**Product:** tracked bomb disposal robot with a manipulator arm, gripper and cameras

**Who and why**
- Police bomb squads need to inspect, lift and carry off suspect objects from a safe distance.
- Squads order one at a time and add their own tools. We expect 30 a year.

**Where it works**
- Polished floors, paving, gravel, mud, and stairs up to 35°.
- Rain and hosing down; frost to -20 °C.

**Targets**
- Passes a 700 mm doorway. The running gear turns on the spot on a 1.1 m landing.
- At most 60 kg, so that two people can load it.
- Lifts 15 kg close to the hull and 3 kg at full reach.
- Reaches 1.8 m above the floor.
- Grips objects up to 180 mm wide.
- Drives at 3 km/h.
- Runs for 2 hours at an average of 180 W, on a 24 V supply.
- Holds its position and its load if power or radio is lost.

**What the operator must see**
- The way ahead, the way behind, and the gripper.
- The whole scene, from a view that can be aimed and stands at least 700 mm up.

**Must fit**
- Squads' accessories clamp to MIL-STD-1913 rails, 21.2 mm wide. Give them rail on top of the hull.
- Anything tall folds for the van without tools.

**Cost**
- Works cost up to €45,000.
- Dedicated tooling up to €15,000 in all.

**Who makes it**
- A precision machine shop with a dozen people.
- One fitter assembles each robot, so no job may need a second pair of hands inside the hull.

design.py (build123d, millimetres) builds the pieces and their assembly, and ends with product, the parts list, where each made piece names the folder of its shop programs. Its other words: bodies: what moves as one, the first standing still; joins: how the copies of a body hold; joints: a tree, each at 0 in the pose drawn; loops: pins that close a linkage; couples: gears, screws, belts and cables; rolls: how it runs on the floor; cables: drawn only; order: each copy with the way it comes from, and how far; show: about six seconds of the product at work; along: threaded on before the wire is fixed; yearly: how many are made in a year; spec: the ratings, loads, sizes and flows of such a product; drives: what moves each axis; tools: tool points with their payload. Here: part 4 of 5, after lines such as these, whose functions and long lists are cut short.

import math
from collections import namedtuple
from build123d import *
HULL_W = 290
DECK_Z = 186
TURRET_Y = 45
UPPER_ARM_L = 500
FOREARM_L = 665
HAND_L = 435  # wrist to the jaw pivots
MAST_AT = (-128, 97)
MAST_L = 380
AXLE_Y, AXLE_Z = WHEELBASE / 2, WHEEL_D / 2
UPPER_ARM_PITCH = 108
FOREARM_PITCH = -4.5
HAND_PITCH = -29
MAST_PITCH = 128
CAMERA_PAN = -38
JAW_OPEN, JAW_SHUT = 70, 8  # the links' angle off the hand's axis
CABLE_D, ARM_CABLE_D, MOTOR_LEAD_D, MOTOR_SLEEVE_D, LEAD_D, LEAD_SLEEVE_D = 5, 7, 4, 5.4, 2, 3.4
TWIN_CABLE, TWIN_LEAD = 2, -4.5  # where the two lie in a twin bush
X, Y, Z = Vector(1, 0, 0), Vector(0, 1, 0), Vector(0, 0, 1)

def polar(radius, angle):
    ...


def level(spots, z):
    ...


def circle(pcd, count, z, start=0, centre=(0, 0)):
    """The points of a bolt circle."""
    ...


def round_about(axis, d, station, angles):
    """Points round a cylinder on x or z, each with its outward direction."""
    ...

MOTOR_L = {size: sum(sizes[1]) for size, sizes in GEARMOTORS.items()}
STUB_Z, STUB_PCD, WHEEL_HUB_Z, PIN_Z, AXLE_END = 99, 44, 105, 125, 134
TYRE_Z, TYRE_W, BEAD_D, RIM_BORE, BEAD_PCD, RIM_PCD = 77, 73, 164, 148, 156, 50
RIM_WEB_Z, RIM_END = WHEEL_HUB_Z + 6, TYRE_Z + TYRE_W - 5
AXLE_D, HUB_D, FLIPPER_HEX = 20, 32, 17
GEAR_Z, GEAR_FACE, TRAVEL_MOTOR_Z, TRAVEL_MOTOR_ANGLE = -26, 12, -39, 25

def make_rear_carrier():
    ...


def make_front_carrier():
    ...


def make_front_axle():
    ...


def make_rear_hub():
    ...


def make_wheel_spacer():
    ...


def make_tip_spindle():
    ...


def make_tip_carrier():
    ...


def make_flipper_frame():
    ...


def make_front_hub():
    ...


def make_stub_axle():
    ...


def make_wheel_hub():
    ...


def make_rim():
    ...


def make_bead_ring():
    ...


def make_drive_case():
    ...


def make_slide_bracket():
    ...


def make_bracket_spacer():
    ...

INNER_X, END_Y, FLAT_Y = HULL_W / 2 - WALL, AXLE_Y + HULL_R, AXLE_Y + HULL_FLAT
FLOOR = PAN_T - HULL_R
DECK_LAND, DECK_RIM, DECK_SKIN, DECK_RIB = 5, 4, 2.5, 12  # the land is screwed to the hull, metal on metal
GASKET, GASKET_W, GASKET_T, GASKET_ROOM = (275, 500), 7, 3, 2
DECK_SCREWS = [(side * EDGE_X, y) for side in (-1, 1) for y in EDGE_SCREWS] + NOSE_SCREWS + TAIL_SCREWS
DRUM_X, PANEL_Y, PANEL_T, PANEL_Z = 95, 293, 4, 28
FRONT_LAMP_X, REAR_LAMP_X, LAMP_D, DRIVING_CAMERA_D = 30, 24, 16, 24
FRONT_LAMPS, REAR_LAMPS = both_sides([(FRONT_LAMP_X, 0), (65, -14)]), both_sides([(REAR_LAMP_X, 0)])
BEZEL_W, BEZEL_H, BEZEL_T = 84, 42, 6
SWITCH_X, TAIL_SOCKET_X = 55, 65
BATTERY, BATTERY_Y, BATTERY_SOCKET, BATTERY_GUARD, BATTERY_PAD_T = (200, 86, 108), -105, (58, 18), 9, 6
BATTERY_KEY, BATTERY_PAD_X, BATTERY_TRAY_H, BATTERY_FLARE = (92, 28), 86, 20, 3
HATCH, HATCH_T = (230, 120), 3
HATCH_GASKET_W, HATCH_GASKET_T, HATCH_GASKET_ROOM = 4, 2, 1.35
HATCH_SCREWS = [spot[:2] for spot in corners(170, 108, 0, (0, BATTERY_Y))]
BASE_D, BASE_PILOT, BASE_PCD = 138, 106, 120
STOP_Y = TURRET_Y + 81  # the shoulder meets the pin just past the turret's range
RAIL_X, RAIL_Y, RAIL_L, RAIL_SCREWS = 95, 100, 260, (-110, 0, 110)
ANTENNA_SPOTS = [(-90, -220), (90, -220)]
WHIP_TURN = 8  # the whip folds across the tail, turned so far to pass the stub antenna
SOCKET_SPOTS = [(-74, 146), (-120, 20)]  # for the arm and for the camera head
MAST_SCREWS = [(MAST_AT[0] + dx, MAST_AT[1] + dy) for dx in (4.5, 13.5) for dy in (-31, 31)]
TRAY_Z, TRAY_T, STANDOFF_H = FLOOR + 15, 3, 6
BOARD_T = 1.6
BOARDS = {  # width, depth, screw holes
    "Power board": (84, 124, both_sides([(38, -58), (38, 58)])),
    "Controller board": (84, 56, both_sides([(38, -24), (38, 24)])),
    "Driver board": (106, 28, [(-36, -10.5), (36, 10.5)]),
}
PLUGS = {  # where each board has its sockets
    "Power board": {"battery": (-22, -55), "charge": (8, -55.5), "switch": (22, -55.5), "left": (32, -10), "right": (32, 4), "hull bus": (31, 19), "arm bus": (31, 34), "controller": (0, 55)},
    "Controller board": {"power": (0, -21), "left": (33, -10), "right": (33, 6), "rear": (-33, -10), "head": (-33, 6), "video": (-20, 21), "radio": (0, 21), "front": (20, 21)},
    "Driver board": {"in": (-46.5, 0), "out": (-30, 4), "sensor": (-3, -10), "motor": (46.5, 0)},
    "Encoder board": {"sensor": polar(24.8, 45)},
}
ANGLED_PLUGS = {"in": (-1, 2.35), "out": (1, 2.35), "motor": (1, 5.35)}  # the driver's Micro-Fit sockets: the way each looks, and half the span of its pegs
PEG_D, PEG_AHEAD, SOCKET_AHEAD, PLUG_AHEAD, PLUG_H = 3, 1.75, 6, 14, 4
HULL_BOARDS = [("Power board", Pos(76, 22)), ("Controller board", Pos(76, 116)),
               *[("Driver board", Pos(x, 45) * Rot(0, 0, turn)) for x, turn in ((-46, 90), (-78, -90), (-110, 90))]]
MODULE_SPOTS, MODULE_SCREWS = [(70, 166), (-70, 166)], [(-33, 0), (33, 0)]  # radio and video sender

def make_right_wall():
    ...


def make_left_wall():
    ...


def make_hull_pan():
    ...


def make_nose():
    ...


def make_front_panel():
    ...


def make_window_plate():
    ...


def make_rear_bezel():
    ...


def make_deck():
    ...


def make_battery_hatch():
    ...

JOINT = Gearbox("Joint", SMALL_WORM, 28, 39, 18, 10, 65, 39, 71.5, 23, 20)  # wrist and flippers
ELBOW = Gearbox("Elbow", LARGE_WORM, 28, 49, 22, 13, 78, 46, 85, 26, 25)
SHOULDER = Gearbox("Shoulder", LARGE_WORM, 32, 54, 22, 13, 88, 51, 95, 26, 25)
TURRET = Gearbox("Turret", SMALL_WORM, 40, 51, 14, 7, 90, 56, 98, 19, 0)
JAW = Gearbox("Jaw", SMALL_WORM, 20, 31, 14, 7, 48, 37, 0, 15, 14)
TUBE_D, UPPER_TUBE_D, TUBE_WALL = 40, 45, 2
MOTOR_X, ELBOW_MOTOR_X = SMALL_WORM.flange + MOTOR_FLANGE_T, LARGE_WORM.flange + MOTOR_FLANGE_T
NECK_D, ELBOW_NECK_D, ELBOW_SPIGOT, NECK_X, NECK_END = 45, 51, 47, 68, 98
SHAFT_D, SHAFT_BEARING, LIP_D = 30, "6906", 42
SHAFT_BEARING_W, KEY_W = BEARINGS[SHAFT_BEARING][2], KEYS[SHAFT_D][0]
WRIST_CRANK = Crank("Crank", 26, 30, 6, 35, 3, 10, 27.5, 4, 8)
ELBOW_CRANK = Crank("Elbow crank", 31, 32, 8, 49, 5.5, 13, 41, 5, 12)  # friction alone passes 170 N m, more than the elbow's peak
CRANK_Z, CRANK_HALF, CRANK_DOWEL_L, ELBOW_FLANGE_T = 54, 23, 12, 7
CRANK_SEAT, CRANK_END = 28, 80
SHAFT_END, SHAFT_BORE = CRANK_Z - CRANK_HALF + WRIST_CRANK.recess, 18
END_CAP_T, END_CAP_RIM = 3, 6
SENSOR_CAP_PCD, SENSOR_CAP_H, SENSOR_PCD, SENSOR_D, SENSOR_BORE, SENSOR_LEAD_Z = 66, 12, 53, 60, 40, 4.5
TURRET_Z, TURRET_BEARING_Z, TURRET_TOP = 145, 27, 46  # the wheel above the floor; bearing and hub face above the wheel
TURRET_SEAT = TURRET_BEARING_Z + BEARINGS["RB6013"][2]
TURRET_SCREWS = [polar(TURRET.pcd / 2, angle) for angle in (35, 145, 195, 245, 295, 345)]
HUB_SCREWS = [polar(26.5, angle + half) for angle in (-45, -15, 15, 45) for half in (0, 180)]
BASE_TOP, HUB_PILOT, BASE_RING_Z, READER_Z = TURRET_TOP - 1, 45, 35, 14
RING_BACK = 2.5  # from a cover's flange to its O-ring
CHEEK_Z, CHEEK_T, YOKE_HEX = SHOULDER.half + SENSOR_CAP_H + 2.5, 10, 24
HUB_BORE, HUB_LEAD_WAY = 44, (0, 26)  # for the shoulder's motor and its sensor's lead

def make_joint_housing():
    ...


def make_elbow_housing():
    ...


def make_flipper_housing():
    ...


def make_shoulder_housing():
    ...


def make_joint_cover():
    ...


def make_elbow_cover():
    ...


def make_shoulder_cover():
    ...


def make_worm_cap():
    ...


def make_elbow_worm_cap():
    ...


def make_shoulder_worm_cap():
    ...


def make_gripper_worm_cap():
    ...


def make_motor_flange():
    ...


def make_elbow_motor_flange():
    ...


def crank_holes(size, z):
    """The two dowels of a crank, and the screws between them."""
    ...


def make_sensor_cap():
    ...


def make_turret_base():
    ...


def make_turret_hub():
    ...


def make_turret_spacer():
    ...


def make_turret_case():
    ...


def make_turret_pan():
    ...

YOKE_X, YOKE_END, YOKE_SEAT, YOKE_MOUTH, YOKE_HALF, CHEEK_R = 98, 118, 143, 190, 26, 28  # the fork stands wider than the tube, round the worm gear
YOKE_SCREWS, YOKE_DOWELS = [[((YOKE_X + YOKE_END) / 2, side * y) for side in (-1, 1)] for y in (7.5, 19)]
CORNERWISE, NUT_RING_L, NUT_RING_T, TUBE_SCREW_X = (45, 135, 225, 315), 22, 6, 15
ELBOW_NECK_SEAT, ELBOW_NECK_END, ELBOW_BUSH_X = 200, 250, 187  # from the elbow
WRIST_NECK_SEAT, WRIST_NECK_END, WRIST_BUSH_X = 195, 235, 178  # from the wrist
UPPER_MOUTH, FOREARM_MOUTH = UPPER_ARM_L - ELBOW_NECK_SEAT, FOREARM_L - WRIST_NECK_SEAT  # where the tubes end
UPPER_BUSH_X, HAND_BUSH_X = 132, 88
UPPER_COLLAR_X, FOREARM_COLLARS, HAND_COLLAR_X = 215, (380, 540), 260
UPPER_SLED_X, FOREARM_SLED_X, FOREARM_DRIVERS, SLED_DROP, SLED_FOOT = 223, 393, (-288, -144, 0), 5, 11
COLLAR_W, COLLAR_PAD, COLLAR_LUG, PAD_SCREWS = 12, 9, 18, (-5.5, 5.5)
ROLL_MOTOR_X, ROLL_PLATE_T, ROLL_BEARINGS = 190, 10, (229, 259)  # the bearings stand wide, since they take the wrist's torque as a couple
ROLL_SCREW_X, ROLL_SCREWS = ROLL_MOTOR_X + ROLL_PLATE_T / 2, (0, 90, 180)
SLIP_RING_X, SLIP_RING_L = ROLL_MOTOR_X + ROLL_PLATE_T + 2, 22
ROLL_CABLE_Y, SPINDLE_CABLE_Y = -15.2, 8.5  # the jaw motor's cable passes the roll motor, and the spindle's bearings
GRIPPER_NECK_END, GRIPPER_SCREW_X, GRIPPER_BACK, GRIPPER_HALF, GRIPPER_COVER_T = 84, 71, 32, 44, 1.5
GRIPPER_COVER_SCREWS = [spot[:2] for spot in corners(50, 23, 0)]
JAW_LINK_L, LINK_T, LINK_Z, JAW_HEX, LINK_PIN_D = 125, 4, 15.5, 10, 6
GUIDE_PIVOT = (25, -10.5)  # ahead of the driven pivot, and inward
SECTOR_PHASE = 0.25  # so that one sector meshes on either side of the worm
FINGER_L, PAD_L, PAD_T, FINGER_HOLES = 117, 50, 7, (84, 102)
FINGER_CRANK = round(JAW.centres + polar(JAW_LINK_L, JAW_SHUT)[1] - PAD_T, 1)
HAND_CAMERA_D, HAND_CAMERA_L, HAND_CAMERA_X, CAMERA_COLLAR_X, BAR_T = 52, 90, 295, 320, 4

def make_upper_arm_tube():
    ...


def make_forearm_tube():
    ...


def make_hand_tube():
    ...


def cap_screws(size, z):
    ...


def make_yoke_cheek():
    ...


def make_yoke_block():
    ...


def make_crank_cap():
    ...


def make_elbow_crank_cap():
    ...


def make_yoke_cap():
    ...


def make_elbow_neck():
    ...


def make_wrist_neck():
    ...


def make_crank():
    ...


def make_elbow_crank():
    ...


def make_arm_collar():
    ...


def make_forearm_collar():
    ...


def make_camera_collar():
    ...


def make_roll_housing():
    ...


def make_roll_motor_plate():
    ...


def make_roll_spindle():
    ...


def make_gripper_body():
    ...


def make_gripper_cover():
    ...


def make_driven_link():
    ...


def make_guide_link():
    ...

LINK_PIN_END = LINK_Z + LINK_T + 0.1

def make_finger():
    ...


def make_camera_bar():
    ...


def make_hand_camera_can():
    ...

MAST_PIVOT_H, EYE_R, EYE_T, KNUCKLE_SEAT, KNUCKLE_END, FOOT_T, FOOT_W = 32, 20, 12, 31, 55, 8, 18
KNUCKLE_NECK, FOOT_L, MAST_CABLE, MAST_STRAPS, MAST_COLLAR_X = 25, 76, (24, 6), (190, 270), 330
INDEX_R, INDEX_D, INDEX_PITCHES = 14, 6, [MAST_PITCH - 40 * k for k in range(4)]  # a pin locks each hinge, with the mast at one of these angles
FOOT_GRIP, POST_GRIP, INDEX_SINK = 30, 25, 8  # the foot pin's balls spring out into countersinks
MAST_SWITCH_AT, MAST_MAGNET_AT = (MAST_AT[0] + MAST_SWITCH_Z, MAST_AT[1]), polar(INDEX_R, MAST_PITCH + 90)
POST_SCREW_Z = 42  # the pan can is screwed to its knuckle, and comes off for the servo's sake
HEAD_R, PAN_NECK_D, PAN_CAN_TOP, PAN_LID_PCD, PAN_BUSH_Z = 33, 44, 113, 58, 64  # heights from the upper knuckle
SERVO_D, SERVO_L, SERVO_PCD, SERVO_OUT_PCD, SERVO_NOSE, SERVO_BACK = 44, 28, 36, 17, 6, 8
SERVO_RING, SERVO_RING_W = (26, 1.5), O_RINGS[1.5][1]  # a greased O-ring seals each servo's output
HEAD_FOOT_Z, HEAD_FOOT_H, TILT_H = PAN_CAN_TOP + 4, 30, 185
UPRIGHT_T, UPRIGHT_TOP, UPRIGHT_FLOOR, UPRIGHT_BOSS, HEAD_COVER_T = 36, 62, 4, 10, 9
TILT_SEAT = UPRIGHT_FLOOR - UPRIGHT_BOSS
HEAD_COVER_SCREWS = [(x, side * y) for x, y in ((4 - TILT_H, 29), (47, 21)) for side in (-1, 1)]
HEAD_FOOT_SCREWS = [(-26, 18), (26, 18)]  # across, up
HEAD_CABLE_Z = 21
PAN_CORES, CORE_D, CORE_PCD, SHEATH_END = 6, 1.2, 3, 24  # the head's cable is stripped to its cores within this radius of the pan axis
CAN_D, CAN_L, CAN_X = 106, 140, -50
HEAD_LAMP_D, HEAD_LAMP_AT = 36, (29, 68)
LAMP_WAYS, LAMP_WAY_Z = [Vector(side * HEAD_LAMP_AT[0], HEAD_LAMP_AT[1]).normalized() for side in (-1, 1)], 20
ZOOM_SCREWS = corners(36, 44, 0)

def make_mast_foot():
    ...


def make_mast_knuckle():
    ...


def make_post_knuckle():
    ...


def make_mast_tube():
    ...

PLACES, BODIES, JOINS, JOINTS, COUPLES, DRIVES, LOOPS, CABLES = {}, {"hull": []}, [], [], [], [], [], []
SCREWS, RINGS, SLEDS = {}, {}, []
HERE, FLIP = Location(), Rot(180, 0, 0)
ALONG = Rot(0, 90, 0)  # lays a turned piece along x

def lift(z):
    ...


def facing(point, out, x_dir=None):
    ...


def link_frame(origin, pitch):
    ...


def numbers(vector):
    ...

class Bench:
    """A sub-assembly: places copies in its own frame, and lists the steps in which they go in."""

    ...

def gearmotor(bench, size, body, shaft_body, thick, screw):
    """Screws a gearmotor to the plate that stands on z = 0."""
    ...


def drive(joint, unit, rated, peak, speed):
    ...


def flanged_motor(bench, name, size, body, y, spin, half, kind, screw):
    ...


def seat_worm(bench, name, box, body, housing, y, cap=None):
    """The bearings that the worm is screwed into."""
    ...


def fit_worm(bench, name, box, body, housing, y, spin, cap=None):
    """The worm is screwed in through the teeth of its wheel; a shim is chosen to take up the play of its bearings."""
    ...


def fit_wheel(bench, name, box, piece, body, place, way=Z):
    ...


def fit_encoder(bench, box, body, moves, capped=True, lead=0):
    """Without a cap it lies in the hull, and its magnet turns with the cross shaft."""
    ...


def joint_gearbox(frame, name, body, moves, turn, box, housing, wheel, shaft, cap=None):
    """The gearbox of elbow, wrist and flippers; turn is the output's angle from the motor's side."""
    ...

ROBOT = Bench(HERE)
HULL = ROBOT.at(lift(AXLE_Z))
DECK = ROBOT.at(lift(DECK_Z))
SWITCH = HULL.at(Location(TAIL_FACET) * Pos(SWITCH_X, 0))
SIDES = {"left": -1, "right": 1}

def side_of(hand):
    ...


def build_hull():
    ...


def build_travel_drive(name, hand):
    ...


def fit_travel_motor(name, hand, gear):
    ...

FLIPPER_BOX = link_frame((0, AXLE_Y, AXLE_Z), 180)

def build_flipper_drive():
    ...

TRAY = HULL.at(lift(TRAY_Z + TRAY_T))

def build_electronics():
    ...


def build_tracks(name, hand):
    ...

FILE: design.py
def build_wheel(bench, body):
    wheel = bench.aside()
    wheel.put("Rim", body)
    wheel.put("Wheel hub", body, way=-Z)
    wheel.screws("Button", 4, 8, body, circle(RIM_PCD, 4, RIM_WEB_Z + 3, 45))
    tyre = wheel.put("Tyre", body, lift(TYRE_Z + TYRE_W / 2), travel=90)
    wheel.put("Bead ring", body, lift(RIM_END))
    wheel.screws("Button", 3, 6, body, circle(BEAD_PCD, 8, RIM_END + 2))
    bench.take(f"{body} tyre and rim", wheel)
    bench.put("Wheel pin", body, facing((HUB_D / 2, 0, PIN_Z), X), X, 34)
    return [body, tyre]


TURRET_BOX = facing((0, TURRET_Y, TURRET_Z), Z, Y)
SHOULDER_AT = (0, TURRET_Y - SHOULDER.centres, TURRET_Z + TURRET_TOP + SHOULDER.r)
SHOULDER_BOX = link_frame(SHOULDER_AT, -90)
UPPER_ARM = link_frame(SHOULDER_AT, UPPER_ARM_PITCH)
ELBOW_BOX = UPPER_ARM * Pos(UPPER_ARM_L, ELBOW.centres) * Rot(0, 0, 180)
FOREARM = link_frame(ELBOW_BOX.position + X * CRANK_Z, FOREARM_PITCH)
WRIST_BOX = FOREARM * Pos(FOREARM_L, -JOINT.centres) * Rot(0, 180, 0)
HAND = link_frame(WRIST_BOX.position - X * CRANK_Z, HAND_PITCH)
GRIPPER = HAND * facing((HAND_L, 0, 0), Y, -X)


def shoulder_gearbox():
    bench, box, turn = Bench(SHOULDER_BOX), SHOULDER, UPPER_ARM_PITCH + 90
    out, outer, shaft = Rot(0, 0, turn), SHOULDER.hub + SHAFT_BEARING_W, "Shoulder shaft-1"
    housing = bench.put("Shoulder housing", "turret")
    seat_worm(bench, "shoulder", box, "turret", housing, box.centres)
    bench.bearing(SHAFT_BEARING, ("upper arm", shaft), ("turret", housing), lift(-outer))
    fit_wheel(bench, "shoulder", box, "Shoulder wheel", "upper arm", out)
    fit_worm(bench, "shoulder", box, "turret", housing, box.centres, turn * box.teeth, "Shoulder worm cap")
    lid = bench.aside()
    cover = lid.with_o_ring("Shoulder cover", "turret", box.room, box.half - RING_BACK)
    lid.bearing(SHAFT_BEARING, ("upper arm", shaft), ("turret", cover), lift(box.hub), -Z)
    lid.put("Shoulder shaft", "upper arm", out, travel=90)
    lid.at(out).keys("Key 8x7x25", "upper arm", shaft)
    lid.put("Circlip 30", "upper arm", lift(outer), snap=shaft)
    lid.put("Lip seal 30x42x4", "turret", lift(outer + 4), press=cover)
    bench.take("shoulder shaft", lid)
    bench.screws("Button", 3, 8, "turret", circle(box.pcd, 6, box.half + 3))
    bench.put("Circlip 30", "upper arm", lift(-outer) * FLIP, -Z, snap=shaft)
    fit_encoder(bench, box, "turret", "upper arm", lead=90)
    bench.hinge("shoulder", "turret", "upper arm", [-UPPER_ARM_PITCH, 180 - UPPER_ARM_PITCH])
    return bench, turn * box.teeth


def fit_deck(bench):
    deck = bench.put("Deck", "hull")
    bench.put("Deck gasket", "hull", lift(GASKET_ROOM - DECK_LAND - GASKET_T), -Z, glue=deck)
    bench.put("Hatch gasket", "hull", lift(-HATCH_GASKET_ROOM), glue=deck)
    bench.put("Whip antenna", "hull", Pos(*ANTENNA_SPOTS[0]) * Rot(0, 0, WHIP_TURN), travel=20)
    for piece, spot in zip(("Stub antenna", "Panel socket", "Panel socket"), ANTENNA_SPOTS[1:] + SOCKET_SPOTS):
        bench.put(piece, "hull", Pos(*spot), travel=20)
    for spot in ANTENNA_SPOTS + SOCKET_SPOTS[:1]:
        bench.put("Panel nut M12", "hull", Pos(*spot, -DECK_RIM) * FLIP, -Z, 20)
    bench.put("Mast switch", "hull", Pos(*MAST_SWITCH_AT, -DECK_RIB) * FLIP, -Z, 40)


def build_turret():
    bench, box = Bench(TURRET_BOX), TURRET
    fit_deck(Bench(DECK.frame, bench.steps))
    ring = bench.aside()
    base = ring.with_o_ring("Turret base", "hull", BASE_PILOT, BASE_RING_Z, 2)
    bench.take("turret base", ring)
    bench.screws("Countersunk", 6, 16, "hull", circle(BASE_PCD, 6, BASE_TOP, 30))
    bench.bearing("RB6013", ("turret", "Turret hub-1"), ("hull", base), lift(TURRET_BEARING_Z), -Z)
    bench.put("Lip seal 70x78x5", "hull", lift(TURRET_SEAT), press=base)
    hub = bench.with_race("Turret hub", "Turret seal race", "turret", TURRET_SEAT)
    bench.put("Sensor grommet", "turret", Pos(*HUB_LEAD_WAY, TURRET_TOP) * FLIP, travel=20, glue=hub)
    spacer = bench.put("Turret spacer", "turret", way=-Z)
    bench.put("Turret encoder ring", "turret", lift(READER_Z - 4), -Z, glue=spacer)
    case = bench.aside()
    housing = case.put("Turret case", "hull")
    seat_worm(case, "turret", box, "hull", housing, box.centres)
    fit_wheel(case, "turret", box, "Turret wheel", "turret", HERE, -Z)
    fit_worm(case, "turret", box, "hull", housing, box.centres, 0)
    drive("turret", flanged_motor(case, "turret", "Turret", "hull", box.centres, 0, box.half, "Button", 8), 50, 100, 16.5)
    case.put("Turret encoder reader", "hull", facing((0, -box.r, READER_Z), -Y, X), -Y)
    bench.take("turret case", case, -Z)
    shoulder, spin = shoulder_gearbox()
    drive("shoulder", gearmotor(bench.at(lift(TURRET_SEAT)), "Shoulder", "turret", ("shoulder worm", -spin), TURRET_TOP + 2 - TURRET_SEAT, 14), 150, 200, 14)
    bench.take("shoulder gearbox", shoulder)
    bench.screws("Cap", 4, 60, "turret", level(HUB_SCREWS, -box.hub), -Z)
    bench.put("Turret pan", "hull", lift(-box.half - 2), -Z)
    bench.screws("Cap", 4, 50, "hull", level(TURRET_SCREWS, -box.half - 2), -Z)
    # Keep-out zones, as turret angle (left is plus) by upper arm pitch. The controller stops both axes short of each:
    #   15 to 150 below 55, for the arm's own plug and cable and the mast's foot; 100 to 150 below 80, for the mast
    #   -150 to -60 above 80, and -150 to 0 above 85, for mast and camera head behind the elbow
    #   -150 to -35 below 5, and anywhere above 170, for tyres, tracks and deck
    # While the mast switch is open, the mast may stand anywhere, and these hold too: -10 to 150 below 80, 5 to 150 below 95, -150 to -40 above 75.
    # Forearm and hand are checked against the same envelopes, from the joints' absolute angles.
    bench.hinge("turret", "hull", span=[-150, 150])
    return bench


def fit_collar(bench, piece, body, d, x, pad, held):
    """pad is the way that its mounting pad looks."""
    ring = bench.at(facing((x, 0, 0), X, pad.cross(X)))
    name = ring.put(piece, body, travel=620, clamp=held)
    ring.screws("Cap", 4, 16, body, [(COLLAR_LUG / 2, -d / 2 - 8.5, 0)], X)
    return name


def fit_drivers(bench, piece, ring, body, x, mouth, neck_d, drivers=(0,)):
    """The sled stands out of the joint's neck, and every lead is plugged to it there, before the tube goes over it."""
    unit = bench.aside(facing((x, 0, 0), Y, X))
    tail = unit.put(piece, body)
    Bench(bench.frame, unit.steps).put(ring, body, facing((mouth, 0, 0), -X, Z), [Y * -8, X * 45], glue=tail)
    if len(drivers) > 1:
        unit.put("Sled extension", body, way=-X, glue=tail)
    for board_at in [unit.at(Pos(along, 0, -SLED_DROP)) for along in drivers]:
        board_at.put("Driver board", body)
        board_at.screws("Tapping", 2.9, 6.5, body, level(BOARDS["Driver board"][2], BOARD_T))
        SLEDS.append((board_at, body))
    bench.take(f"drivers on {piece.lower()}", unit, -X)
    bench.screws("Tapping", 2.9, 9.5, body, [(mouth + SLED_FOOT, -neck_d / 2, 0)], -Y, ["Bonded seal M3"])


def radial_screws(bench, d, length, body, spots):
    for point, out in spots:
        bench.screws("Button", d, length, body, [point], out)


def fit_crank(arm, size, body, side=HERE):
    arm.put("Nut ring", body, Pos(CRANK_SEAT, 0) * ALONG, -X)
    arm.put(size.name, body, side, -X)
    radial_screws(arm, 5, 10, body, round_about(X, NECK_D, CRANK_SEAT + TUBE_SCREW_X, CORNERWISE))


def hang_link(bench, size, body, link, shaft):
    """A finished link goes onto its joint; its cable is threaded through the shaft first."""
    dowels, screws = crank_holes(size, 0)
    for spot in dowels:
        bench.put("Dowel 4x12", body, Pos(spot) * lift(size.recess - CRANK_HALF - CRANK_DOWEL_L / 2), Z, 20, press=shaft)
    bench.bush(body, (0, 0, SHAFT_END - CRANK_Z), Z, shaft, "Arm cable bush")
    bench.take(body, link, travel=60)
    bench.at(lift(size.floor - CRANK_HALF)).screws("Cap", size.thread, 14, body, screws)
    bench.put(f"{size.name} cap", body, lift(CRANK_HALF))
    bench.screws("Button", 3, 8, body, cap_screws(size, CRANK_HALF + END_CAP_T))


def build_arm():
    """The arm is built from the hand inward, so that each cable has a free end until it is plugged."""
    body, link = "upper arm", ROBOT.at(UPPER_ARM)
    block = link.put("Yoke block", body, ALONG, X)
    link.put("Yoke plug", body, Pos(YOKE_X, 0) * ALONG, [X * -12, Y * 80], press=block)
    link.bush(body, (UPPER_BUSH_X, 0, ELBOW_NECK_D / 2), Z, block, "Arm cable bush")
    for side in [link.at(turn * lift(CHEEK_Z)) for turn in (HERE, FLIP)]:
        for spot in YOKE_DOWELS:
            side.put("Dowel 6x20", body, Pos(*spot, -CHEEK_T), travel=20, press=block)
        side.put("Yoke cheek", body, travel=20)
        side.screws("Countersunk", 6, 20, body, level(YOKE_SCREWS, CHEEK_T))
        cap = side.put("Yoke cap", body, lift(CHEEK_T), travel=20)
        side.screws("Button", 3, 8, body, cap_screws(WRIST_CRANK, CHEEK_T + END_CAP_T))
        side.bush(body, (0, 0, CHEEK_T + END_CAP_T), Z, cap, "Arm cable bush")
    arm = link.aside()
    pipe = arm.put("Upper arm tube", body, facing((YOKE_SEAT, 0, 0), X, Z), glue=block)
    fit_collar(arm, "Arm collar", body, UPPER_TUBE_D, UPPER_COLLAR_X, -Y, pipe)
    link.take("upper arm tube", arm, X)
    turn = FOREARM_PITCH - UPPER_ARM_PITCH + 180
    elbow, housing, unit = joint_gearbox(ELBOW_BOX, "elbow", body, "forearm", turn, ELBOW, "Elbow housing", "Elbow wheel", "Elbow shaft", "Elbow worm cap")
    neck = elbow.put("Elbow neck", body, Pos(0, ELBOW.centres) * ALONG, X, 130, glue=housing)
    elbow.hinge("elbow", body, "forearm", [15 - turn, 285 - turn])
    drive("elbow", unit, 110, 150, 18)
    hang_link(Bench(FOREARM, elbow.steps), ELBOW_CRANK, "forearm", build_forearm(), "Elbow shaft-1")
    fit_drivers(Bench(UPPER_ARM, elbow.steps), "Upper arm sled", "Upper nut ring", body, UPPER_SLED_X, UPPER_MOUTH, ELBOW_NECK_D - 2)
    elbow.bush(body, (ELBOW_BUSH_X, ELBOW.centres, 1 - ELBOW_NECK_D / 2), -Z, neck, "Twin cable bush")
    link.take("elbow", elbow, X, 150)  # the bus cable is drawn out through the yoke as the sled goes in
    radial_screws(link, 5, 10, body, round_about(X, ELBOW_NECK_D, UPPER_MOUTH - TUBE_SCREW_X, CORNERWISE))


def build_forearm():
    body, bend = "forearm", FOREARM_PITCH - HAND_PITCH
    wrist, housing, unit = joint_gearbox(WRIST_BOX, "wrist", body, "hand", 180 + bend, JOINT, "Joint housing", "Worm wheel", "Pitch shaft", "Worm cap")
    sheath, link = wrist.aside(Pos(0, JOINT.centres)), Bench(FOREARM, wrist.steps)
    neck = sheath.put("Wrist neck", body, ALONG, glue=housing)
    fit_collar(Bench(FOREARM, sheath.steps), "Forearm collar", body, TUBE_D, FOREARM_COLLARS[1], Y, neck)
    wrist.take("wrist neck", sheath, X, 130)
    wrist.hinge("wrist", body, "hand", [-150 - bend, 150 - bend])
    drive("wrist", unit, 78, 110, 20)
    hang_link(Bench(HAND * FLIP, wrist.steps), WRIST_CRANK, "hand", build_hand(), "Pitch shaft-1")
    fit_drivers(link, "Forearm sled", "Nut ring", body, FOREARM_SLED_X, FOREARM_MOUTH, TUBE_D, FOREARM_DRIVERS)
    wrist.bush(body, (WRIST_BUSH_X, JOINT.centres, -TUBE_D / 2), -Z, neck, "Twin cable bush")
    arm = link.aside()
    pipe = arm.put("Forearm tube", body, facing((CRANK_SEAT, 0, 0), X, Z))
    fit_collar(arm, "Forearm collar", body, TUBE_D, FOREARM_COLLARS[0], Y, pipe)
    fit_crank(arm, ELBOW_CRANK, body)
    link.take("forearm tube", arm, -X, 430)  # the bus cable is drawn out through the crank as the sled goes in
    radial_screws(link, 5, 10, body, round_about(X, NECK_D, FOREARM_MOUTH - TUBE_SCREW_X, CORNERWISE))
    return link


def link_pin(bench, body, spot, host):
    bench.put("Link pin", body, Pos(*spot), press=host)
    return spot


def build_jaw(bench, name, hand, worm):
    """One finger on its parallelogram; hand is the side of the worm, along the gripper's y."""
    link, guide, finger = [f"{name} {part}" for part in ("jaw link", "guide link", "finger")]
    joint, angle = "jaws" if hand < 0 else link, 180 - hand * JAW_OPEN
    root, offset = Vector(0, hand * JAW.centres), Vector(-GUIDE_PIVOT[0], hand * GUIDE_PIVOT[1])
    knee = root + Vector(polar(JAW_LINK_L, angle))
    pivot = bench.at(Pos(root) * Rot(0, 0, angle - hand * 60))
    sector = pivot.copy("Jaw sector", link)
    bench.step([sector], Y * hand)
    keyed = pivot.aside()
    keyed.keys("Key 5x5x14", link, keyed.put("Jaw shaft", link))
    pivot.take(f"{name} jaw shaft", keyed)
    for turn in (HERE, FLIP):
        pivot.at(turn).put("Jaw bush", "gripper", lift(JAW.hub + 0.1), press="Gripper body-1")
    pins = [link_pin(bench, "gripper", root + offset, "Gripper body-1")]
    tip = bench.aside()
    blade = tip.at(facing(knee, Z * -hand, -X))
    held = blade.put("Finger", finger)
    blade.put("Finger pad", finger, facing((FINGER_L - PAD_L / 2 - 1, -FINGER_CRANK, 0), -Y, X), -Y, glue=held)
    pins += [link_pin(tip, finger, spot, held) for spot in (knee, knee + offset)]
    for way in (-1, 1):
        z = way * (LINK_Z + LINK_T / 2) - LINK_T / 2
        bench.put("Driven link", link, Pos(root + Z * z) * Rot(0, 0, angle), Z * way)
        bench.put("Guide link", guide, Pos(root + offset + Z * z) * Rot(0, 0, angle), Z * way)
        bench.screws("Button", 6, 8, link, [root + Z * way * (LINK_Z + LINK_T)], Z * way, ["Washer M6"])
        if way < 0:
            bench.take(finger, tip)
        for spot, body in zip(pins, ("gripper", finger, finger)):
            bench.screws("Button", 4, 6, body, [spot + Z * way * LINK_PIN_END], Z * way)
    stroke = JAW_OPEN - JAW_SHUT
    bench.hinge(joint, "gripper", link, [0, stroke] if hand < 0 else None, root, Z * hand)
    bench.hinge(guide, "gripper", at=root + offset, axis=Z * hand)
    bench.hinge(finger, link, at=knee, axis=Z * hand)
    LOOPS.append({"between": [guide, finger], "at": bench.point(*(knee + offset)), "axis": bench.way(Z)})
    if hand < 0:
        COUPLES.append({"follows": "jaws worm", "drive": "jaws", "ratio": -JAW.teeth, "between": [worm, sector]})
    else:
        COUPLES.append({"follows": joint, "drive": "jaws worm", "ratio": -1 / JAW.teeth, "between": [sector, worm]})


def build_gripper():
    bench = Bench(GRIPPER)
    spin = (JAW_OPEN - 30) * JAW.teeth + 360 * SECTOR_PHASE
    housing = bench.put("Gripper body", "gripper")
    seat_worm(bench, "jaws", JAW, "gripper", housing, 0, "Gripper worm cap")
    worm = fit_worm(bench, "jaws", JAW, "gripper", housing, 0, spin)
    drive("jaws", flanged_motor(bench, "jaws", "Jaw", "gripper", 0, spin, NECK_D / 2, "Button", 10), 56, 80, 15)
    build_jaw(bench, "left", -1, worm)
    build_jaw(bench, "right", 1, worm)
    for side in [bench.at(facing(Y * hand * GRIPPER_HALF, Y * hand, X)) for hand in SIDES.values()]:
        side.put("Gripper cover", "gripper", travel=20)
        side.screws("Button", 3, 6, "gripper", level(GRIPPER_COVER_SCREWS, GRIPPER_COVER_T))
    return bench


HAND_CAMERA_Y = NECK_D / 2 + 2 * COLLAR_PAD + BAR_T + HAND_CAMERA_D / 2


def build_hand():
    body, link = "hand", Bench(HAND)
    pipe = link.put("Hand tube", body, facing((CRANK_SEAT, 0, 0), X, Y))
    link.bush(body, (HAND_BUSH_X, TUBE_D / 2, 0), Y, pipe)
    fit_crank(link, WRIST_CRANK, body, FLIP)
    roll = link.aside(ALONG)
    housing, spindle = roll.put("Roll housing", body), "Roll spindle-1"
    for z, way in zip(ROLL_BEARINGS, (-Z, Z)):
        roll.bearing("6805", ("gripper", spindle), (body, housing), lift(z), way, 100)
    roll.put("Roll spindle", "gripper")
    roll.put("Circlip 25", "gripper", lift(ROLL_BEARINGS[0]) * FLIP, -Z, 100, snap=spindle)
    roll.step([roll.copy("Slip ring stator", body, lift(SLIP_RING_X), glue=housing), roll.copy("Slip ring rotor", "gripper", lift(SLIP_RING_X), glue=spindle)], -Z, 100)
    motor = roll.aside(lift(ROLL_MOTOR_X))
    plate = motor.put("Roll motor plate", body)
    motor.put("Cable sleeve", body, Pos(0, ROLL_CABLE_Y), glue=plate)
    drive("wrist roll", gearmotor(motor, "Roll", body, ("gripper", 0), ROLL_PLATE_T, 14), 8, 12, 60)
    roll.take("roll motor", motor, -Z)
    roll.hinge("wrist roll", body, "gripper", at=(0, 0, ROLL_BEARINGS[1]))
    link.take("roll unit", roll, X, 120)
    radial_screws(link.at(ALONG), 4, 10, body, round_about(Z, NECK_D, ROLL_SCREW_X, ROLL_SCREWS))
    fit_collar(link, "Arm collar", body, NECK_D, HAND_COLLAR_X, Y, housing)
    link.take("gripper", build_gripper(), X, 120)
    radial_screws(link, 3, 6, "gripper", round_about(X, NECK_D, HAND_L - GRIPPER_SCREW_X, CORNERWISE))

    camera = link.aside(Pos(0, HAND_CAMERA_Y))
    inside = camera.at(Pos(HAND_CAMERA_X, 0) * ALONG)
    can = inside.put("Hand camera can", body)
    inside.put("Hand camera", body, lift(3), travel=100)
    inside.screws("Button", 3, 8, body, circle(32, 2, 0), -Z)
    inside.put("Hand camera window", body, lift(HAND_CAMERA_L - 5), glue=can)
    inside.bush(body, (0, 0, 0), -Z, can)
    fit_collar(camera.at(Rot(0, 180, 0)), "Camera collar", body, HAND_CAMERA_D, -CAMERA_COLLAR_X, -Y, can)
    pad = NECK_D / 2 + COLLAR_PAD
    camera.put("Camera bar", body, facing((HAND_COLLAR_X, pad - HAND_CAMERA_Y, 0), Y, X), -Y)
    camera.screws("Button", 4, 8, body, [(CAMERA_COLLAR_X, pad - HAND_CAMERA_Y, z) for z in PAD_SCREWS], -Y)
    link.take("hand camera", camera, Y)
    link.screws("Button", 4, 8, body, [(HAND_COLLAR_X, pad + BAR_T, z) for z in PAD_SCREWS], Y)
    return link


MAST = link_frame((*MAST_AT, DECK_Z + MAST_PIVOT_H), MAST_PITCH)
POST = Pos((MAST * Pos(MAST_L, 0)).position)
HEAD = POST * Rot(0, 0, CAMERA_PAN) * lift(HEAD_FOOT_Z)
UPRIGHT = HEAD * facing((HEAD_R, 0, TILT_H), X, Z)


def fit_servo(bench, joint, on, moves, span, axis):
    unit = [bench.copy("Head servo case", on), bench.copy("Head servo output", moves)]
    bench.step(unit, -Z)
    bench.hinge(joint, on, moves, span, axis=axis)
    drive(joint, unit, 2, 4, 60)


def build_main_camera():
    body, bench = "main camera", Bench(HEAD * Pos(CAN_X, 0, TILT_H))
    inside, above = bench.at(facing((0, 0, 0), Y, X)), bench.at(facing((0, 0, 0), Y, -X))
    can = inside.put("Camera can", body)
    inside.put("Zoom camera", body, lift(3 - CAN_L / 2), travel=150)
    inside.at(lift(-CAN_L / 2)).screws("Button", 3, 8, body, ZOOM_SCREWS, -Z)
    inside.put("Camera window", body, lift(CAN_L / 2 - 5), glue=can)
    bench.put("Camera saddle", body, ALONG, X, glue=can)
    for way in LAMP_WAYS:
        above.put("Lead sleeve", body, facing(Z * LAMP_WAY_Z + way * CAN_D / 2, -way), way, 10, glue=can)
    bridge = above.put("Lamp bridge", body, way=Y, glue=can)
    for side in (-1, 1):
        place = Pos(side * HEAD_LAMP_AT[0], HEAD_LAMP_AT[1])
        above.step([above.copy("Head lamp", body, place, glue=bridge), above.copy("Head lamp lens", body, place * lift(60))], travel=80)
    return bench


def fit_index_pin(bench, name, piece, grip):
    """It is drawn out before its hinge is folded."""
    pin = bench.put(piece, name, Pos(INDEX_R, 0, EYE_T), travel=45)
    JOINTS.append({"name": name, "type": "slide", "on": "mast", "moves": name, "at": bench.point(INDEX_R, 0, 0), "axis": bench.way(Z), "range": [0, grip + 6.5], "loose": True})
    return pin


def build_mast():
    base = ROBOT.put("Mast foot", "hull", link_frame((*MAST_AT, DECK_Z), 0))
    DECK.screws("Cap", 5, 18, "hull", level(MAST_SCREWS, FOOT_T))
    mast = ROBOT.at(MAST)
    strut = mast.aside()
    pipe = strut.put("Mast tube", "mast", Pos(KNUCKLE_SEAT, 0) * ALONG)
    fit_collar(strut, "Forearm collar", "mast", TUBE_D, MAST_COLLAR_X, Z, pipe)
    heel = strut.put("Mast knuckle", "mast", FLIP, -X, glue=pipe)
    strut.put("Mast magnet", "mast", FLIP * Pos(*MAST_MAGNET_AT, 0.2), glue=heel)
    strut.put("Mast knuckle", "mast", Pos(MAST_L, 0) * Rot(0, 0, 180), X, glue=pipe)
    mast.take("mast", strut, X)
    mast.screws("Cap", 8, 40, "mast", [(0, 0, FOOT_W)], Z, ["Washer M8"])
    mast.put("Jam nut M8", "mast", FLIP * lift(EYE_T), -Z, 10)  # locks the pivot screw in the knuckle, set to a light drag
    pin = fit_index_pin(mast.at(FLIP), "foot pin", "Foot index pin", FOOT_GRIP)
    mast.hinge("mast", "hull", span=[-120, 25], after={"post knuckle": MAST_PITCH - 90, "elbow": 20}, holds_by=[pin, base])  # it folds forward for transport

    head = Bench(POST * lift(PAN_CAN_TOP))
    head.put("Pan lid", "camera post")
    head.o_ring("camera post", SERVO_RING, SERVO_RING_W / 2 - 2)
    fit_servo(head.at(lift(-2)), "camera pan", "camera post", "camera head", [-180, 180], Z)
    PLACES["Head servo output"][-1] *= Rot(0, 0, CAMERA_PAN)
    head.screws("Countersunk", 3, 10, "camera post", circle(SERVO_PCD, 4, 3, 45))
    can = head.put("Pan can", "camera post", lift(-PAN_CAN_TOP), -Z)
    head.screws("Countersunk", 3, 8, "camera post", circle(PAN_LID_PCD, 4, 3))
    head.bush("camera post", (0, -HEAD_R, PAN_BUSH_Z - PAN_CAN_TOP), -Y, can)
    foot, upright = Bench(HEAD, head.steps), Bench(UPRIGHT, head.steps)
    foot.put("Head foot", "camera head")
    foot.screws("Cap", 3, 20, "camera head", circle(SERVO_OUT_PCD, 4, -SERVO_NOSE - SERVO_BACK, 45), -Z)
    stem = Bench(link_frame(POST.position, 90), head.steps).put("Post knuckle", "camera post", FLIP, -X)
    radial_screws(Bench(POST, head.steps), 4, 10, "camera post", round_about(Z, PAN_NECK_D, POST_SCREW_Z, CORNERWISE))
    column = upright.put("Head upright", "camera head")
    upright.bush("camera head", (HEAD_CABLE_Z - TILT_H, 0, UPRIGHT_FLOOR), Z, column)
    upright.screws("Cap", 4, 12, "camera head", [(z - TILT_H, y, UPRIGHT_FLOOR) for y, z in HEAD_FOOT_SCREWS])
    upright.o_ring("camera head", SERVO_RING, TILT_SEAT - SERVO_RING_W / 2)
    fit_servo(upright.at(lift(TILT_SEAT) * FLIP), "camera tilt", "camera head", "main camera", [-45, 90], -Z)
    upright.screws("Button", 3, 10, "camera head", circle(SERVO_PCD, 4, -UPRIGHT_BOSS, 45), -Z)
    upright.take("main camera", build_main_camera(), -Z)
    upright.screws("Tapping", 2.9, 25, "main camera", circle(SERVO_OUT_PCD, 4, TILT_SEAT + SERVO_BACK, 45))
    upright.put("Head cover", "camera head", lift(UPRIGHT_T))
    upright.screws("Button", 3, 16, "camera head", level(HEAD_COVER_SCREWS, UPRIGHT_T + HEAD_COVER_T))
    ROBOT.take("camera head", head)
    for x in MAST_STRAPS:
        mast.steps.append({"put": [mast.copy("Cable strap", "mast", facing((x, 0, 0), X, (0, *MAST_CABLE)), tie=pipe)], "in_place": "tied"})
    top = mast.at(Pos(MAST_L, 0))
    top.put("Clamping lever", "mast", lift(-EYE_T) * Rot(0, 180, -15), -Z)
    pin = fit_index_pin(top, "post pin", "Post index pin", POST_GRIP)
    top.hinge("post knuckle", "mast", "camera post", [-63, 115], holds_by=[pin, stem])


def close_deck():
    DECK.take("deck and turret", build_turret(), travel=150)
    DECK.screws("Button", 4, 12, "hull", level(DECK_SCREWS, 0))
    for x in (-RAIL_X, RAIL_X):
        DECK.put("Deck rail", "hull", Pos(x, RAIL_Y))
        DECK.screws("Countersunk", 4, 16, "hull", [(x, RAIL_Y + y, 6) for y in RAIL_SCREWS])
    for spot in SOCKET_SPOTS:
        DECK.put("Cable plug", "hull", Pos(*spot))
    DECK.put("Stop pin", "hull", Pos(0, STOP_Y))


BATTERY_TOP = HULL.at(Pos(0, BATTERY_Y, FLOOR + 3 + BATTERY[2]))

def fit_battery():
    pack = HULL.put("Battery", "hull", Pos(0, BATTERY_Y, FLOOR + 3), travel=125)
    BATTERY_TOP.put("Battery plug", "hull", Pos(*BATTERY_SOCKET), press=pack)  # its contacts grip it
    lid = DECK.aside()
    hatch = lid.put("Battery hatch", "hull")
    for x in (-BATTERY_PAD_X, BATTERY_PAD_X):
        lid.put("Battery pad", "hull", Pos(x, BATTERY_Y, -BATTERY_PAD_T), -Z, glue=hatch)
    DECK.take("battery hatch", lid, [Z * 10, Y * -17, Z * 30])
    DECK.screws("Button", 4, 10, "hull", level(HATCH_SCREWS, HATCH_T))


build_hull()
for side_name, drive_gear in [(name, build_travel_drive(name, hand)) for name, hand in SIDES.items()]:
    fit_travel_motor(side_name, SIDES[side_name], drive_gear)
build_flipper_drive()
build_electronics()
close_deck()
fit_battery()
for side_name in SIDES:
    build_tracks(side_name, SIDES[side_name])
build_arm()
build_mast()
WHEELS = [build_wheel(side_of(hand).at(Pos(y, 0)), f"{name} {part}") for name, hand in SIDES.items() for y, part in ((-AXLE_Y, "drive"), (AXLE_Y, "front wheel"))]


# ---------------------------------------------------------------- cables
def cable(d, *runs, bend=None):
    """Lays a cable from corner to corner, and rounds each corner as far as the legs allow."""
    bodies, points = zip(*[corner for run in runs for corner in run])
    legs = [b - a for a, b in zip(points, points[1:])]
    ways = [leg.normalized() for leg in legs]
    turns = [0, *[math.tan(math.radians(a.get_angle(b)) / 2) for a, b in zip(ways, ways[1:])], 0]
    through = [(bodies[0], points[0], ways[0])]
    for k in range(1, len(points)):
        last = k == len(legs)
        back = 0 if last else turns[k] * min(bend or 5.5 * d, *[legs[j].length / (turns[j] + turns[j + 1] + 1e-9) for j in (k - 1, k)])
        for point, way in [(points[k] - ways[k - 1] * back, ways[k - 1])] + ([] if last else [(points[k] + ways[k] * back, ways[k])]):
            if (point - through[-1][1]).length > 0.5:
                through.append((bodies[k], point, way))
    CABLES.append({"d": d, "finish": "black rubber", "through": [[body, numbers(point), numbers(way)] for body, point, way in through]})


def sockets(bench, piece, body="hull"):
    """For one board: the start of a cable that rises from a socket, or leaves an angled plug along the board."""
    def start(name, length, aside=0):
        x, y = PLUGS[piece][name]
        if name in ANGLED_PLUGS:
            return bench.route(body, *[(x + ANGLED_PLUGS[name][0] * out, y, BOARD_T + PLUG_H) for out in (SOCKET_AHEAD, PLUG_AHEAD + length)])
        return bench.route(body, *[(x + aside, y, BOARD_T + z) for z in (0, length)])
    return start


def into(run):
    return run[::-1]


def in_hull(*points):
    return ROBOT.route("hull", *points)


def sensor_lead(frame, box, body, out, lead=0):
    """In through the grommet of the sensor's cap, and along the board's rim to its plug."""
    (x, y), side = PLUGS["Encoder board"]["sensor"], Bench(frame * Rot(0, 0, lead) * lift(-box.half) * FLIP)
    return side.route(body, (out, 0, SENSOR_LEAD_Z), (x + 5, 0, SENSOR_LEAD_Z), (x + 5, y - 5, 3), (x + 2, y - 2, 3))


POWER, CONTROLLER, FLIPPER_DRIVER, SHOULDER_DRIVER, TURRET_DRIVER = [sockets(TRAY.at(place * lift(STANDOFF_H)), piece) for piece, place in HULL_BOARDS]
JAW_DRIVER, ROLL_DRIVER, WRIST_DRIVER, ELBOW_DRIVER = [sockets(bench, "Driver board", body) for bench, body in SLEDS]
BATTERY_WIRE_D, TRACTION_CABLE_D, BUS_D = 5.5, 8, 6
ARM_SOCKET, HEAD_SOCKET = SOCKET_SPOTS
CRANK_CABLE_Z = 5  # a crank's cable turns into the tube beyond its bush


def wire_hull():
    under_deck, coax_z, (plug_x, plug_y) = DECK_Z - 13, DECK_Z - 10, BATTERY_SOCKET
    for pole in (-3.6, 3.6):
        cable(BATTERY_WIRE_D, BATTERY_TOP.route("hull", (plug_x + pole, plug_y + 18, 4.5)), into(POWER("battery", 88, pole)), bend=20)
    cable(MOTOR_LEAD_D, SWITCH.route("hull", (0, 0, -22), (0, 0, -45)), in_hull((84, -225, 84), (86, -192, 84), (110, -160, 86), (108, -75, 86), (108, -56, 116)), into(POWER("switch", 30)))
    cable(MOTOR_LEAD_D, in_hull((TAIL_SOCKET_X, 13 - END_Y, AXLE_Z), (TAIL_SOCKET_X, -262, AXLE_Z), (82, -228, 98), (83, -190, 98), (106, -158, 98), (105, -125, 98), (105, -80, 124), (104, -52, 124)),
          into(POWER("charge", 36)))
    for name, hand in SIDES.items():  # each traction controller drives the motor whose tail lies on its side
        side = side_of(hand)
        tail = MOTOR_L["Travel"] - TRAVEL_MOTOR_Z - HULL_W
        cable(TRACTION_CABLE_D, side.route("hull", (-166, -28, tail), (-166, -28, -22), (-95, -28, -22), (-65, -10, -21), (-35, -10, -21)), bend=26)
    cable(TRACTION_CABLE_D, POWER("right", 78), in_hull((124, -28, 165), (124, -28, 139)))
    cable(TRACTION_CABLE_D, POWER("left", 52), in_hull((40, -20, 138), (-60, -26, 132), (-85, -22, 130), (-117, -22, 130)), bend=26)
    cable(LEAD_D, CONTROLLER("right", 42), in_hull((124, 70, 130), (124, 35, 130)))
    cable(LEAD_D, CONTROLLER("left", 22), in_hull((60, 110, 112), (-124, 112, 114), (-124, 60, 130), (-124, 35, 130)))
    cable(LEAD_D, in_hull((*MAST_SWITCH_AT, DECK_Z - DECK_RIB - 6), (*MAST_SWITCH_AT, 136), (-124, 35, 136)))
    cable(MOTOR_LEAD_D, POWER("controller", 22), in_hull((76, 68, 132), (76, 104, 132)), into(CONTROLLER("power", 22)))
    cable(BUS_D, POWER("hull bus", 38), in_hull((70, -6, 120), (10, -42, 102)), into(FLIPPER_DRIVER("in", 27)), bend=20)
    cable(BUS_D, FLIPPER_DRIVER("out", 8), in_hull((-48, 64, 104), (-40, 138, 104)), into(SHOULDER_DRIVER("in", 32)))
    cable(BUS_D, SHOULDER_DRIVER("out", 8), in_hull((-74, 26, 104), (-71, -42, 104)), into(TURRET_DRIVER("in", 26)))
    tail = AXLE_Y - MOTOR_X - MOTOR_L["Joint"] + 6
    cable(CABLE_D, FLIPPER_DRIVER("motor", 20), in_hull((-12, 126, 103), (-21, tail, 103), (-9, tail, 91)))
    cable(LEAD_D, FLIPPER_DRIVER("sensor", 18), in_hull((-28, 100, 108)), sensor_lead(FLIPPER_BOX, JOINT, "hull", 70))
    tail = TURRET_Y + MOTOR_X + MOTOR_L["Turret"]
    cable(CABLE_D, TURRET_DRIVER("motor", 16), in_hull((-94, 165, 140), (-94, tail + 18, TURRET_Z), *[(-TURRET.centres, y, TURRET_Z) for y in (tail + 18, tail)]))
    cable(LEAD_D, in_hull(*[(x, TURRET_Y, TURRET_Z + READER_Z) for x in (TURRET.r + 6, 76)], (70, -18, 159), (-92, -18, 159)), into(TURRET_DRIVER("sensor", 66)))
    cable(ARM_CABLE_D, POWER("arm bus", 42), in_hull((80, ARM_SOCKET[1], 126), (*ARM_SOCKET, 118), (*ARM_SOCKET, under_deck)), bend=23)
    cable(CABLE_D, CONTROLLER("head", 34), in_hull((-98, 120, 122), (-116, 70, 148), (*HEAD_SOCKET, 148), (*HEAD_SOCKET, under_deck)))
    for (x, y), name, top, (rod_x, rod_y) in zip(MODULE_SPOTS, ("radio", "video"), (96, 100), ANTENNA_SPOTS):
        side = math.copysign(1, rod_x)
        cable(3, CONTROLLER(name, 24), in_hull((x, y, 112), (x, y, top)))
        cable(2.5, in_hull((x + side * 20, y + 10, top), (x + side * 20, y + 10, 112 + 2 * side), (side * 118, 160, 114), (side * 108, 90, 168), (side * 104, -45, 168),
                           (side * 104, -80, coax_z), (side * 104, rod_y + 25, coax_z), (rod_x + side * 3, rod_y + 5, coax_z)))
    for x, z in [(0, 0), *FRONT_LAMPS]:  # camera and lamps
        lane, back = math.copysign(FRONT_LAMP_X, x), PANEL_Y + PANEL_T - (14 if x else 17)
        cable(LEAD_D, CONTROLLER("front", 76), in_hull((lane, 205, 163), (lane, 245 if x else 270, 160), *[(x, y, AXLE_Z + PANEL_Z + z + 3) for y in (271, back)]))
    for x in (-1, 0, 1):
        depth = 14 if x else 17
        cable(LEAD_D, CONTROLLER("rear", 30), in_hull((90, 90, 150), (84, -22, 150 + 2 * x), (30, -18, 150 + 2 * x), (-110, -48, 158 + 2 * x), (-110, -150, 160 + 2 * x), (-88, -180, 162 + 2 * x),
                                                     (-86, -235, 150), *[(x * REAR_LAMP_X, y, AXLE_Z) for y in (-250, depth - END_Y - BEZEL_T)]))


def wire_turret():
    """Motor and sensor of the shoulder turn with the turret: their leads lie in a slack turn round the motor"""
    def ring(radius, z, *angles):
        return [tuple(Vector(*polar(radius, angle), z) + Y * TURRET_Y) for angle in angles]

    cap = into(sensor_lead(SHOULDER_BOX, SHOULDER, "turret", SHOULDER.centres, 90))
    cable(LEAD_D, cap, ROBOT.route("turret", *ring(HUB_LEAD_WAY[1], 195, 180), *ring(HUB_LEAD_WAY[1], 119, 180)), in_hull(*ring(44, 119, 135, 45, -45), (-50, -4, 119)), into(SHOULDER_DRIVER("sensor", 32)), bend=8)
    cable(CABLE_D, ROBOT.route("turret", *ring(20, 110, 180), *ring(50, 112, 140)), in_hull(*ring(58, 113, 60, -25), (4, -18, 112), (-45, -30, 104)), into(SHOULDER_DRIVER("motor", 20)), bend=25)


def through_joint(frame, box, body):
    """From its loop in the open the cable runs free into the joint's shaft, so that loop and bore share the twist."""
    return Bench(frame).route(body, *[(0, 0, -box.half - SENSOR_CAP_H - out) for out in (32, 3)])


def wire_arm():
    upper, fore, hand = map(Bench, (UPPER_ARM, FOREARM, HAND))
    cap, neck, wrist_neck = CHEEK_Z + CHEEK_T + END_CAP_T + 5, UPPER_ARM_L - ELBOW_BUSH_X, FOREARM_L - WRIST_BUSH_X
    cable(ARM_CABLE_D, in_hull((*ARM_SOCKET, DECK_Z + 38), (*ARM_SOCKET, 400)), ROBOT.route("turret", (-88, 30, 400)),
          upper.route("upper arm", (0, 0, -96), (0, 0, -cap), (0, 0, cap), (0, 0, cap + 30), (UPPER_BUSH_X, 0, 66), (UPPER_BUSH_X, 0, 22), (UPPER_BUSH_X, 0, 0)), ELBOW_DRIVER("in", 0)[:1], bend=36)
    cable(CABLE_D, ELBOW_DRIVER("motor", 6), upper.route("upper arm", (305, -7, 5), (UPPER_ARM_L - ELBOW_MOTOR_X - MOTOR_L["Elbow"], -7, 5)))
    cable(LEAD_D, ELBOW_DRIVER("sensor", 18), upper.route("upper arm", (255, 6, 13), (288, -6, 10), (298, -11, 0), *[(neck, TWIN_LEAD, z) for z in (-8, -46)]), sensor_lead(ELBOW_BOX, ELBOW, "upper arm", 60))
    cable(ARM_CABLE_D, ELBOW_DRIVER("out", 6), upper.route("upper arm", (232, 10, -3), (256, 9, 5.5), (288, 9, 5.5), *[(neck, TWIN_CABLE, z) for z in (4, -62)], (365, 50, -92), (430, 92, -100), (488, 78, -98)),
          through_joint(ELBOW_BOX, ELBOW, "upper arm"), fore.route("forearm", (0, 0, CRANK_CABLE_Z), (28, 0, CRANK_CABLE_Z)), JAW_DRIVER("in", 0)[:1], bend=21.5)
    for x, a, b in zip(FOREARM_DRIVERS, (JAW_DRIVER, ROLL_DRIVER), (ROLL_DRIVER, WRIST_DRIVER)):  # over the motor's plug, beside its latch
        cable(CABLE_D, a("out", 6), fore.route("forearm", *[(FOREARM_SLED_X + x + along, 8, -5) for along in (10, 65)]), into(b("in", 6)))
    cable(CABLE_D, WRIST_DRIVER("motor", 7), fore.route("forearm", (480, 8, 1), (FOREARM_L - MOTOR_X - MOTOR_L["Joint"], 8, 0)))
    cable(LEAD_D, WRIST_DRIVER("sensor", 15), fore.route("forearm", (440, 7, 7), *[(wrist_neck, -TWIN_LEAD, z) for z in (8, 42)]), sensor_lead(WRIST_BOX, JOINT, "forearm", 60))
    splice, fork = fore.route("forearm", (458, 4, -6)), hand.route("hand", (45, 0, -CRANK_CABLE_Z), (58, 0, -CRANK_CABLE_Z))  # the hand's cable holds the leads of jaw motor, roll motor and camera
    cable(MOTOR_LEAD_D, JAW_DRIVER("motor", 6), fore.route("forearm", (186, 8, 5), (212, 13.5, -1), (425, 13.5, -3), (448, 7, -5.5)), splice)
    cable(3, ROLL_DRIVER("motor", 6), fore.route("forearm", (330, 8, 5), (356, 14.5, 3), (425, 14.5, 2), (448, 9.5, -2)), splice)
    cable(3, WRIST_DRIVER("out", 6), fore.route("forearm", (402, 7.5, -9), (448, 7, -7.5)), splice)
    cable(ARM_CABLE_D, splice, fore.route("forearm", *[(wrist_neck, -TWIN_CABLE, z) for z in (-6, 66)], (510, -28, 118), (570, -72, 145), (635, -72, 135), (FOREARM_L, -46, 96)), through_joint(WRIST_BOX, JOINT, "forearm"),
          hand.route("hand", *[(x, 0, -CRANK_CABLE_Z) for x in (0, ROLL_MOTOR_X - MOTOR_L["Roll"])]), bend=21.5)
    cable(MOTOR_LEAD_D, fork, hand.route("hand", (72, -9, 8), (88, ROLL_CABLE_Y + 1, 4), (110, ROLL_CABLE_Y, 0), (SLIP_RING_X, ROLL_CABLE_Y, 0)))
    cable(MOTOR_LEAD_D, hand.route("gripper", *[(x, SPINDLE_CABLE_Y, 0) for x in (SLIP_RING_X + SLIP_RING_L, HAND_L - MOTOR_X - MOTOR_L["Jaw"])]))
    cable(CABLE_D, fork, hand.route("hand", (HAND_BUSH_X, -12, 0), (HAND_BUSH_X, 17, 0), (HAND_BUSH_X, 58, 0), (225, HAND_CAMERA_Y, 0), (HAND_CAMERA_X + 17, HAND_CAMERA_Y, 0)))


def wire_head():
    post, head, back = Bench(POST), Bench(HEAD), HEAD_R + UPRIGHT_T + 3
    cable(CABLE_D, in_hull((*HEAD_SOCKET, DECK_Z + 38), (*HEAD_SOCKET, 272)), Bench(MAST).route("mast", (150, *MAST_CABLE), (300, *MAST_CABLE)),
          post.route("camera post", (0, -85, -25), (0, -85, PAN_BUSH_Z), (0, -SHEATH_END, PAN_BUSH_Z)))
    for x, y, _ in circle(CORE_PCD, PAN_CORES, 0):  # loose, fine-stranded PTFE cores take the pan's twist between the two bushes
        cable(CORE_D, post.route("camera post", (x, -SHEATH_END, PAN_BUSH_Z - y), (x, y, PAN_BUSH_Z - y), (x, y, PAN_CAN_TOP - SERVO_L)),
              head.route("camera head", (x, y, 2), (x, y, HEAD_CABLE_Z - x), (SHEATH_END, y, HEAD_CABLE_Z - x)), bend=15)
    cable(CABLE_D, head.route("camera head", (SHEATH_END, 0, HEAD_CABLE_Z), (back, 0, HEAD_CABLE_Z), (back, 0, TILT_H - 22), (back, 0, TILT_H)), head.route("main camera", (CAN_X + 25, 0, TILT_H)))
    cable(LEAD_D, post.route("camera post", (0, -28, PAN_BUSH_Z), (18, 0, PAN_BUSH_Z), (18, 0, PAN_CAN_TOP - 2 - SERVO_L)))
    cable(LEAD_D, head.route("camera head", (back, 0, 90), (back, 0, 105), (back - 24, 0, 135), (back - 24, 0, TILT_H - SERVO_D / 2)))
    can = head.at(Pos(CAN_X, 0, TILT_H) * facing((0, 0, 0), Y, -X))
    for way, run in zip(LAMP_WAYS, ([], [(-24, 38, 2), (0, 33, 12)])):
        cable(LEAD_D, can.route("main camera", (-25, 6, 0), (-36, 6, 0), (-34, 26, 0), *run, *[tuple(way * r + Z * LAMP_WAY_Z) for r in (36, 56)]), bend=8)


wire_hull()
wire_turret()
wire_arm()
wire_head()


def copies(name, piece):
    return [place * piece for place in PLACES[name]]


if __name__ == "__main__":
    assembly = Compound(children=[
        *copies("Left wall", make_left_wall()),  # Left wall
        *copies("Right wall", make_right_wall()),  # Right wall
        *copies("Nose", make_nose()),  # Nose
        *copies("Deck", make_deck()),  # Deck
        *copies("Battery hatch", make_battery_hatch()),  # Battery hatch
        *copies("Hull pan", make_hull_pan()),  # Hull pan
        *copies("Front panel", make_front_panel()),  # Front panel
        *copies("Window plate", make_window_plate()),  # Window plate
        *copies("Rear bezel", make_rear_bezel()),  # Rear bezel
        *copies("Rear carrier", make_rear_carrier()),  # Rear carrier
        *copies("Front carrier", make_front_carrier()),  # Front carrier
        *copies("Rear hub", make_rear_hub()),  # Rear hub
        *copies("Wheel spacer", make_wheel_spacer()),  # Wheel spacer
        *copies("Front hub", make_front_hub()),  # Front hub
        *copies("Wheel hub", make_wheel_hub()),  # Wheel hub
        *copies("Rim", make_rim()),  # Rim
        *copies("Bead ring", make_bead_ring()),  # Bead ring
        *copies("Slide bracket", make_slide_bracket()),  # Slide bracket
        *copies("Bracket spacer", make_bracket_spacer()),  # Bracket spacer
        *copies("Turret base", make_turret_base()),  # Turret base
        *copies("Shoulder housing", make_shoulder_housing()),  # Shoulder housing
        *copies("Shoulder cover", make_shoulder_cover()),  # Shoulder cover
        *copies("Shoulder worm cap", make_shoulder_worm_cap()),  # Shoulder worm cap
        *copies("Yoke block", make_yoke_block()),  # Yoke block
        *copies("Yoke cap", make_yoke_cap()),  # Yoke cap
        *copies("Upper arm tube", make_upper_arm_tube()),  # Upper arm tube
        *copies("Elbow neck", make_elbow_neck()),  # Elbow neck
        *copies("Elbow housing", make_elbow_housing()),  # Elbow housing
        *copies("Elbow cover", make_elbow_cover()),  # Elbow cover
        *copies("Elbow worm cap", make_elbow_worm_cap()),  # Elbow worm cap
        *copies("Joint housing", make_joint_housing()),  # Joint housing
        *copies("Joint cover", make_joint_cover()),  # Joint cover
        *copies("Worm cap", make_worm_cap()),  # Worm cap
        *copies("Sensor cap", make_sensor_cap()),  # Sensor cap
        *copies("Crank", make_crank()),  # Crank
        *copies("Crank cap", make_crank_cap()),  # Crank cap
        *copies("Elbow crank", make_elbow_crank()),  # Elbow crank
        *copies("Elbow crank cap", make_elbow_crank_cap()),  # Elbow crank cap
        *copies("Forearm tube", make_forearm_tube()),  # Forearm tube
        *copies("Wrist neck", make_wrist_neck()),  # Wrist neck
        *copies("Arm collar", make_arm_collar()),  # Arm collar
        *copies("Forearm collar", make_forearm_collar()),  # Forearm collar
        *copies("Camera collar", make_camera_collar()),  # Camera collar
        *copies("Hand tube", make_hand_tube()),  # Hand tube
        *copies("Roll housing", make_roll_housing()),  # Roll housing
        *copies("Gripper body", make_gripper_body()),  # Gripper body
        *copies("Gripper worm cap", make_gripper_worm_cap()),  # Gripper worm cap
        *copies("Gripper cover", make_gripper_cover()),  # Gripper cover
        *copies("Finger", make_finger()),  # Finger
        *copies("Camera bar", make_camera_bar()),  # Camera bar
        *copies("Hand camera can", make_hand_camera_can()),  # Hand camera can
        *copies("Mast foot", make_mast_foot()),  # Mast foot
        *copies("Mast knuckle", make_mast_knuckle()),  # Mast knuckle
        *copies("Post knuckle", make_post_knuckle()),  # Post knuckle
        *copies("Mast tube", make_mast_tube()),  # Mast tube
        *copies("Flipper frame", make_flipper_frame()),  # Flipper frame
        *copies("Tip carrier", make_tip_carrier()),  # Tip carrier
        *copies("Front axle", make_front_axle()),  # Front axle
        *copies("Stub axle", make_stub_axle()),  # Stub axle
        *copies("Turret hub", make_turret_hub()),  # Turret hub
        *copies("Yoke cheek", make_yoke_cheek()),  # Yoke cheek
        *copies("Roll spindle", make_roll_spindle()),  # Roll spindle
        *copies("Driven link", make_driven_link()),  # Driven link
        *copies("Guide link", make_guide_link()),  # Guide link
        *copies("Tip spindle", make_tip_spindle()),  # Tip spindle
        *copies("Drive case", make_drive_case()),  # Drive case
        *copies("Flipper housing", make_flipper_housing()),  # Flipper housing
        *copies("Turret case", make_turret_case()),  # Turret case
        *copies("Turret pan", make_turret_pan()),  # Turret pan
        *copies("Turret spacer", make_turret_spacer()),  # Turret spacer
        *copies("Motor flange", make_motor_flange()),  # Motor flange
        *copies("Elbow motor flange", make_elbow_motor_flange()),  # Elbow motor flange
        *copies("Roll motor plate", make_roll_motor_plate()),  # Roll motor plate
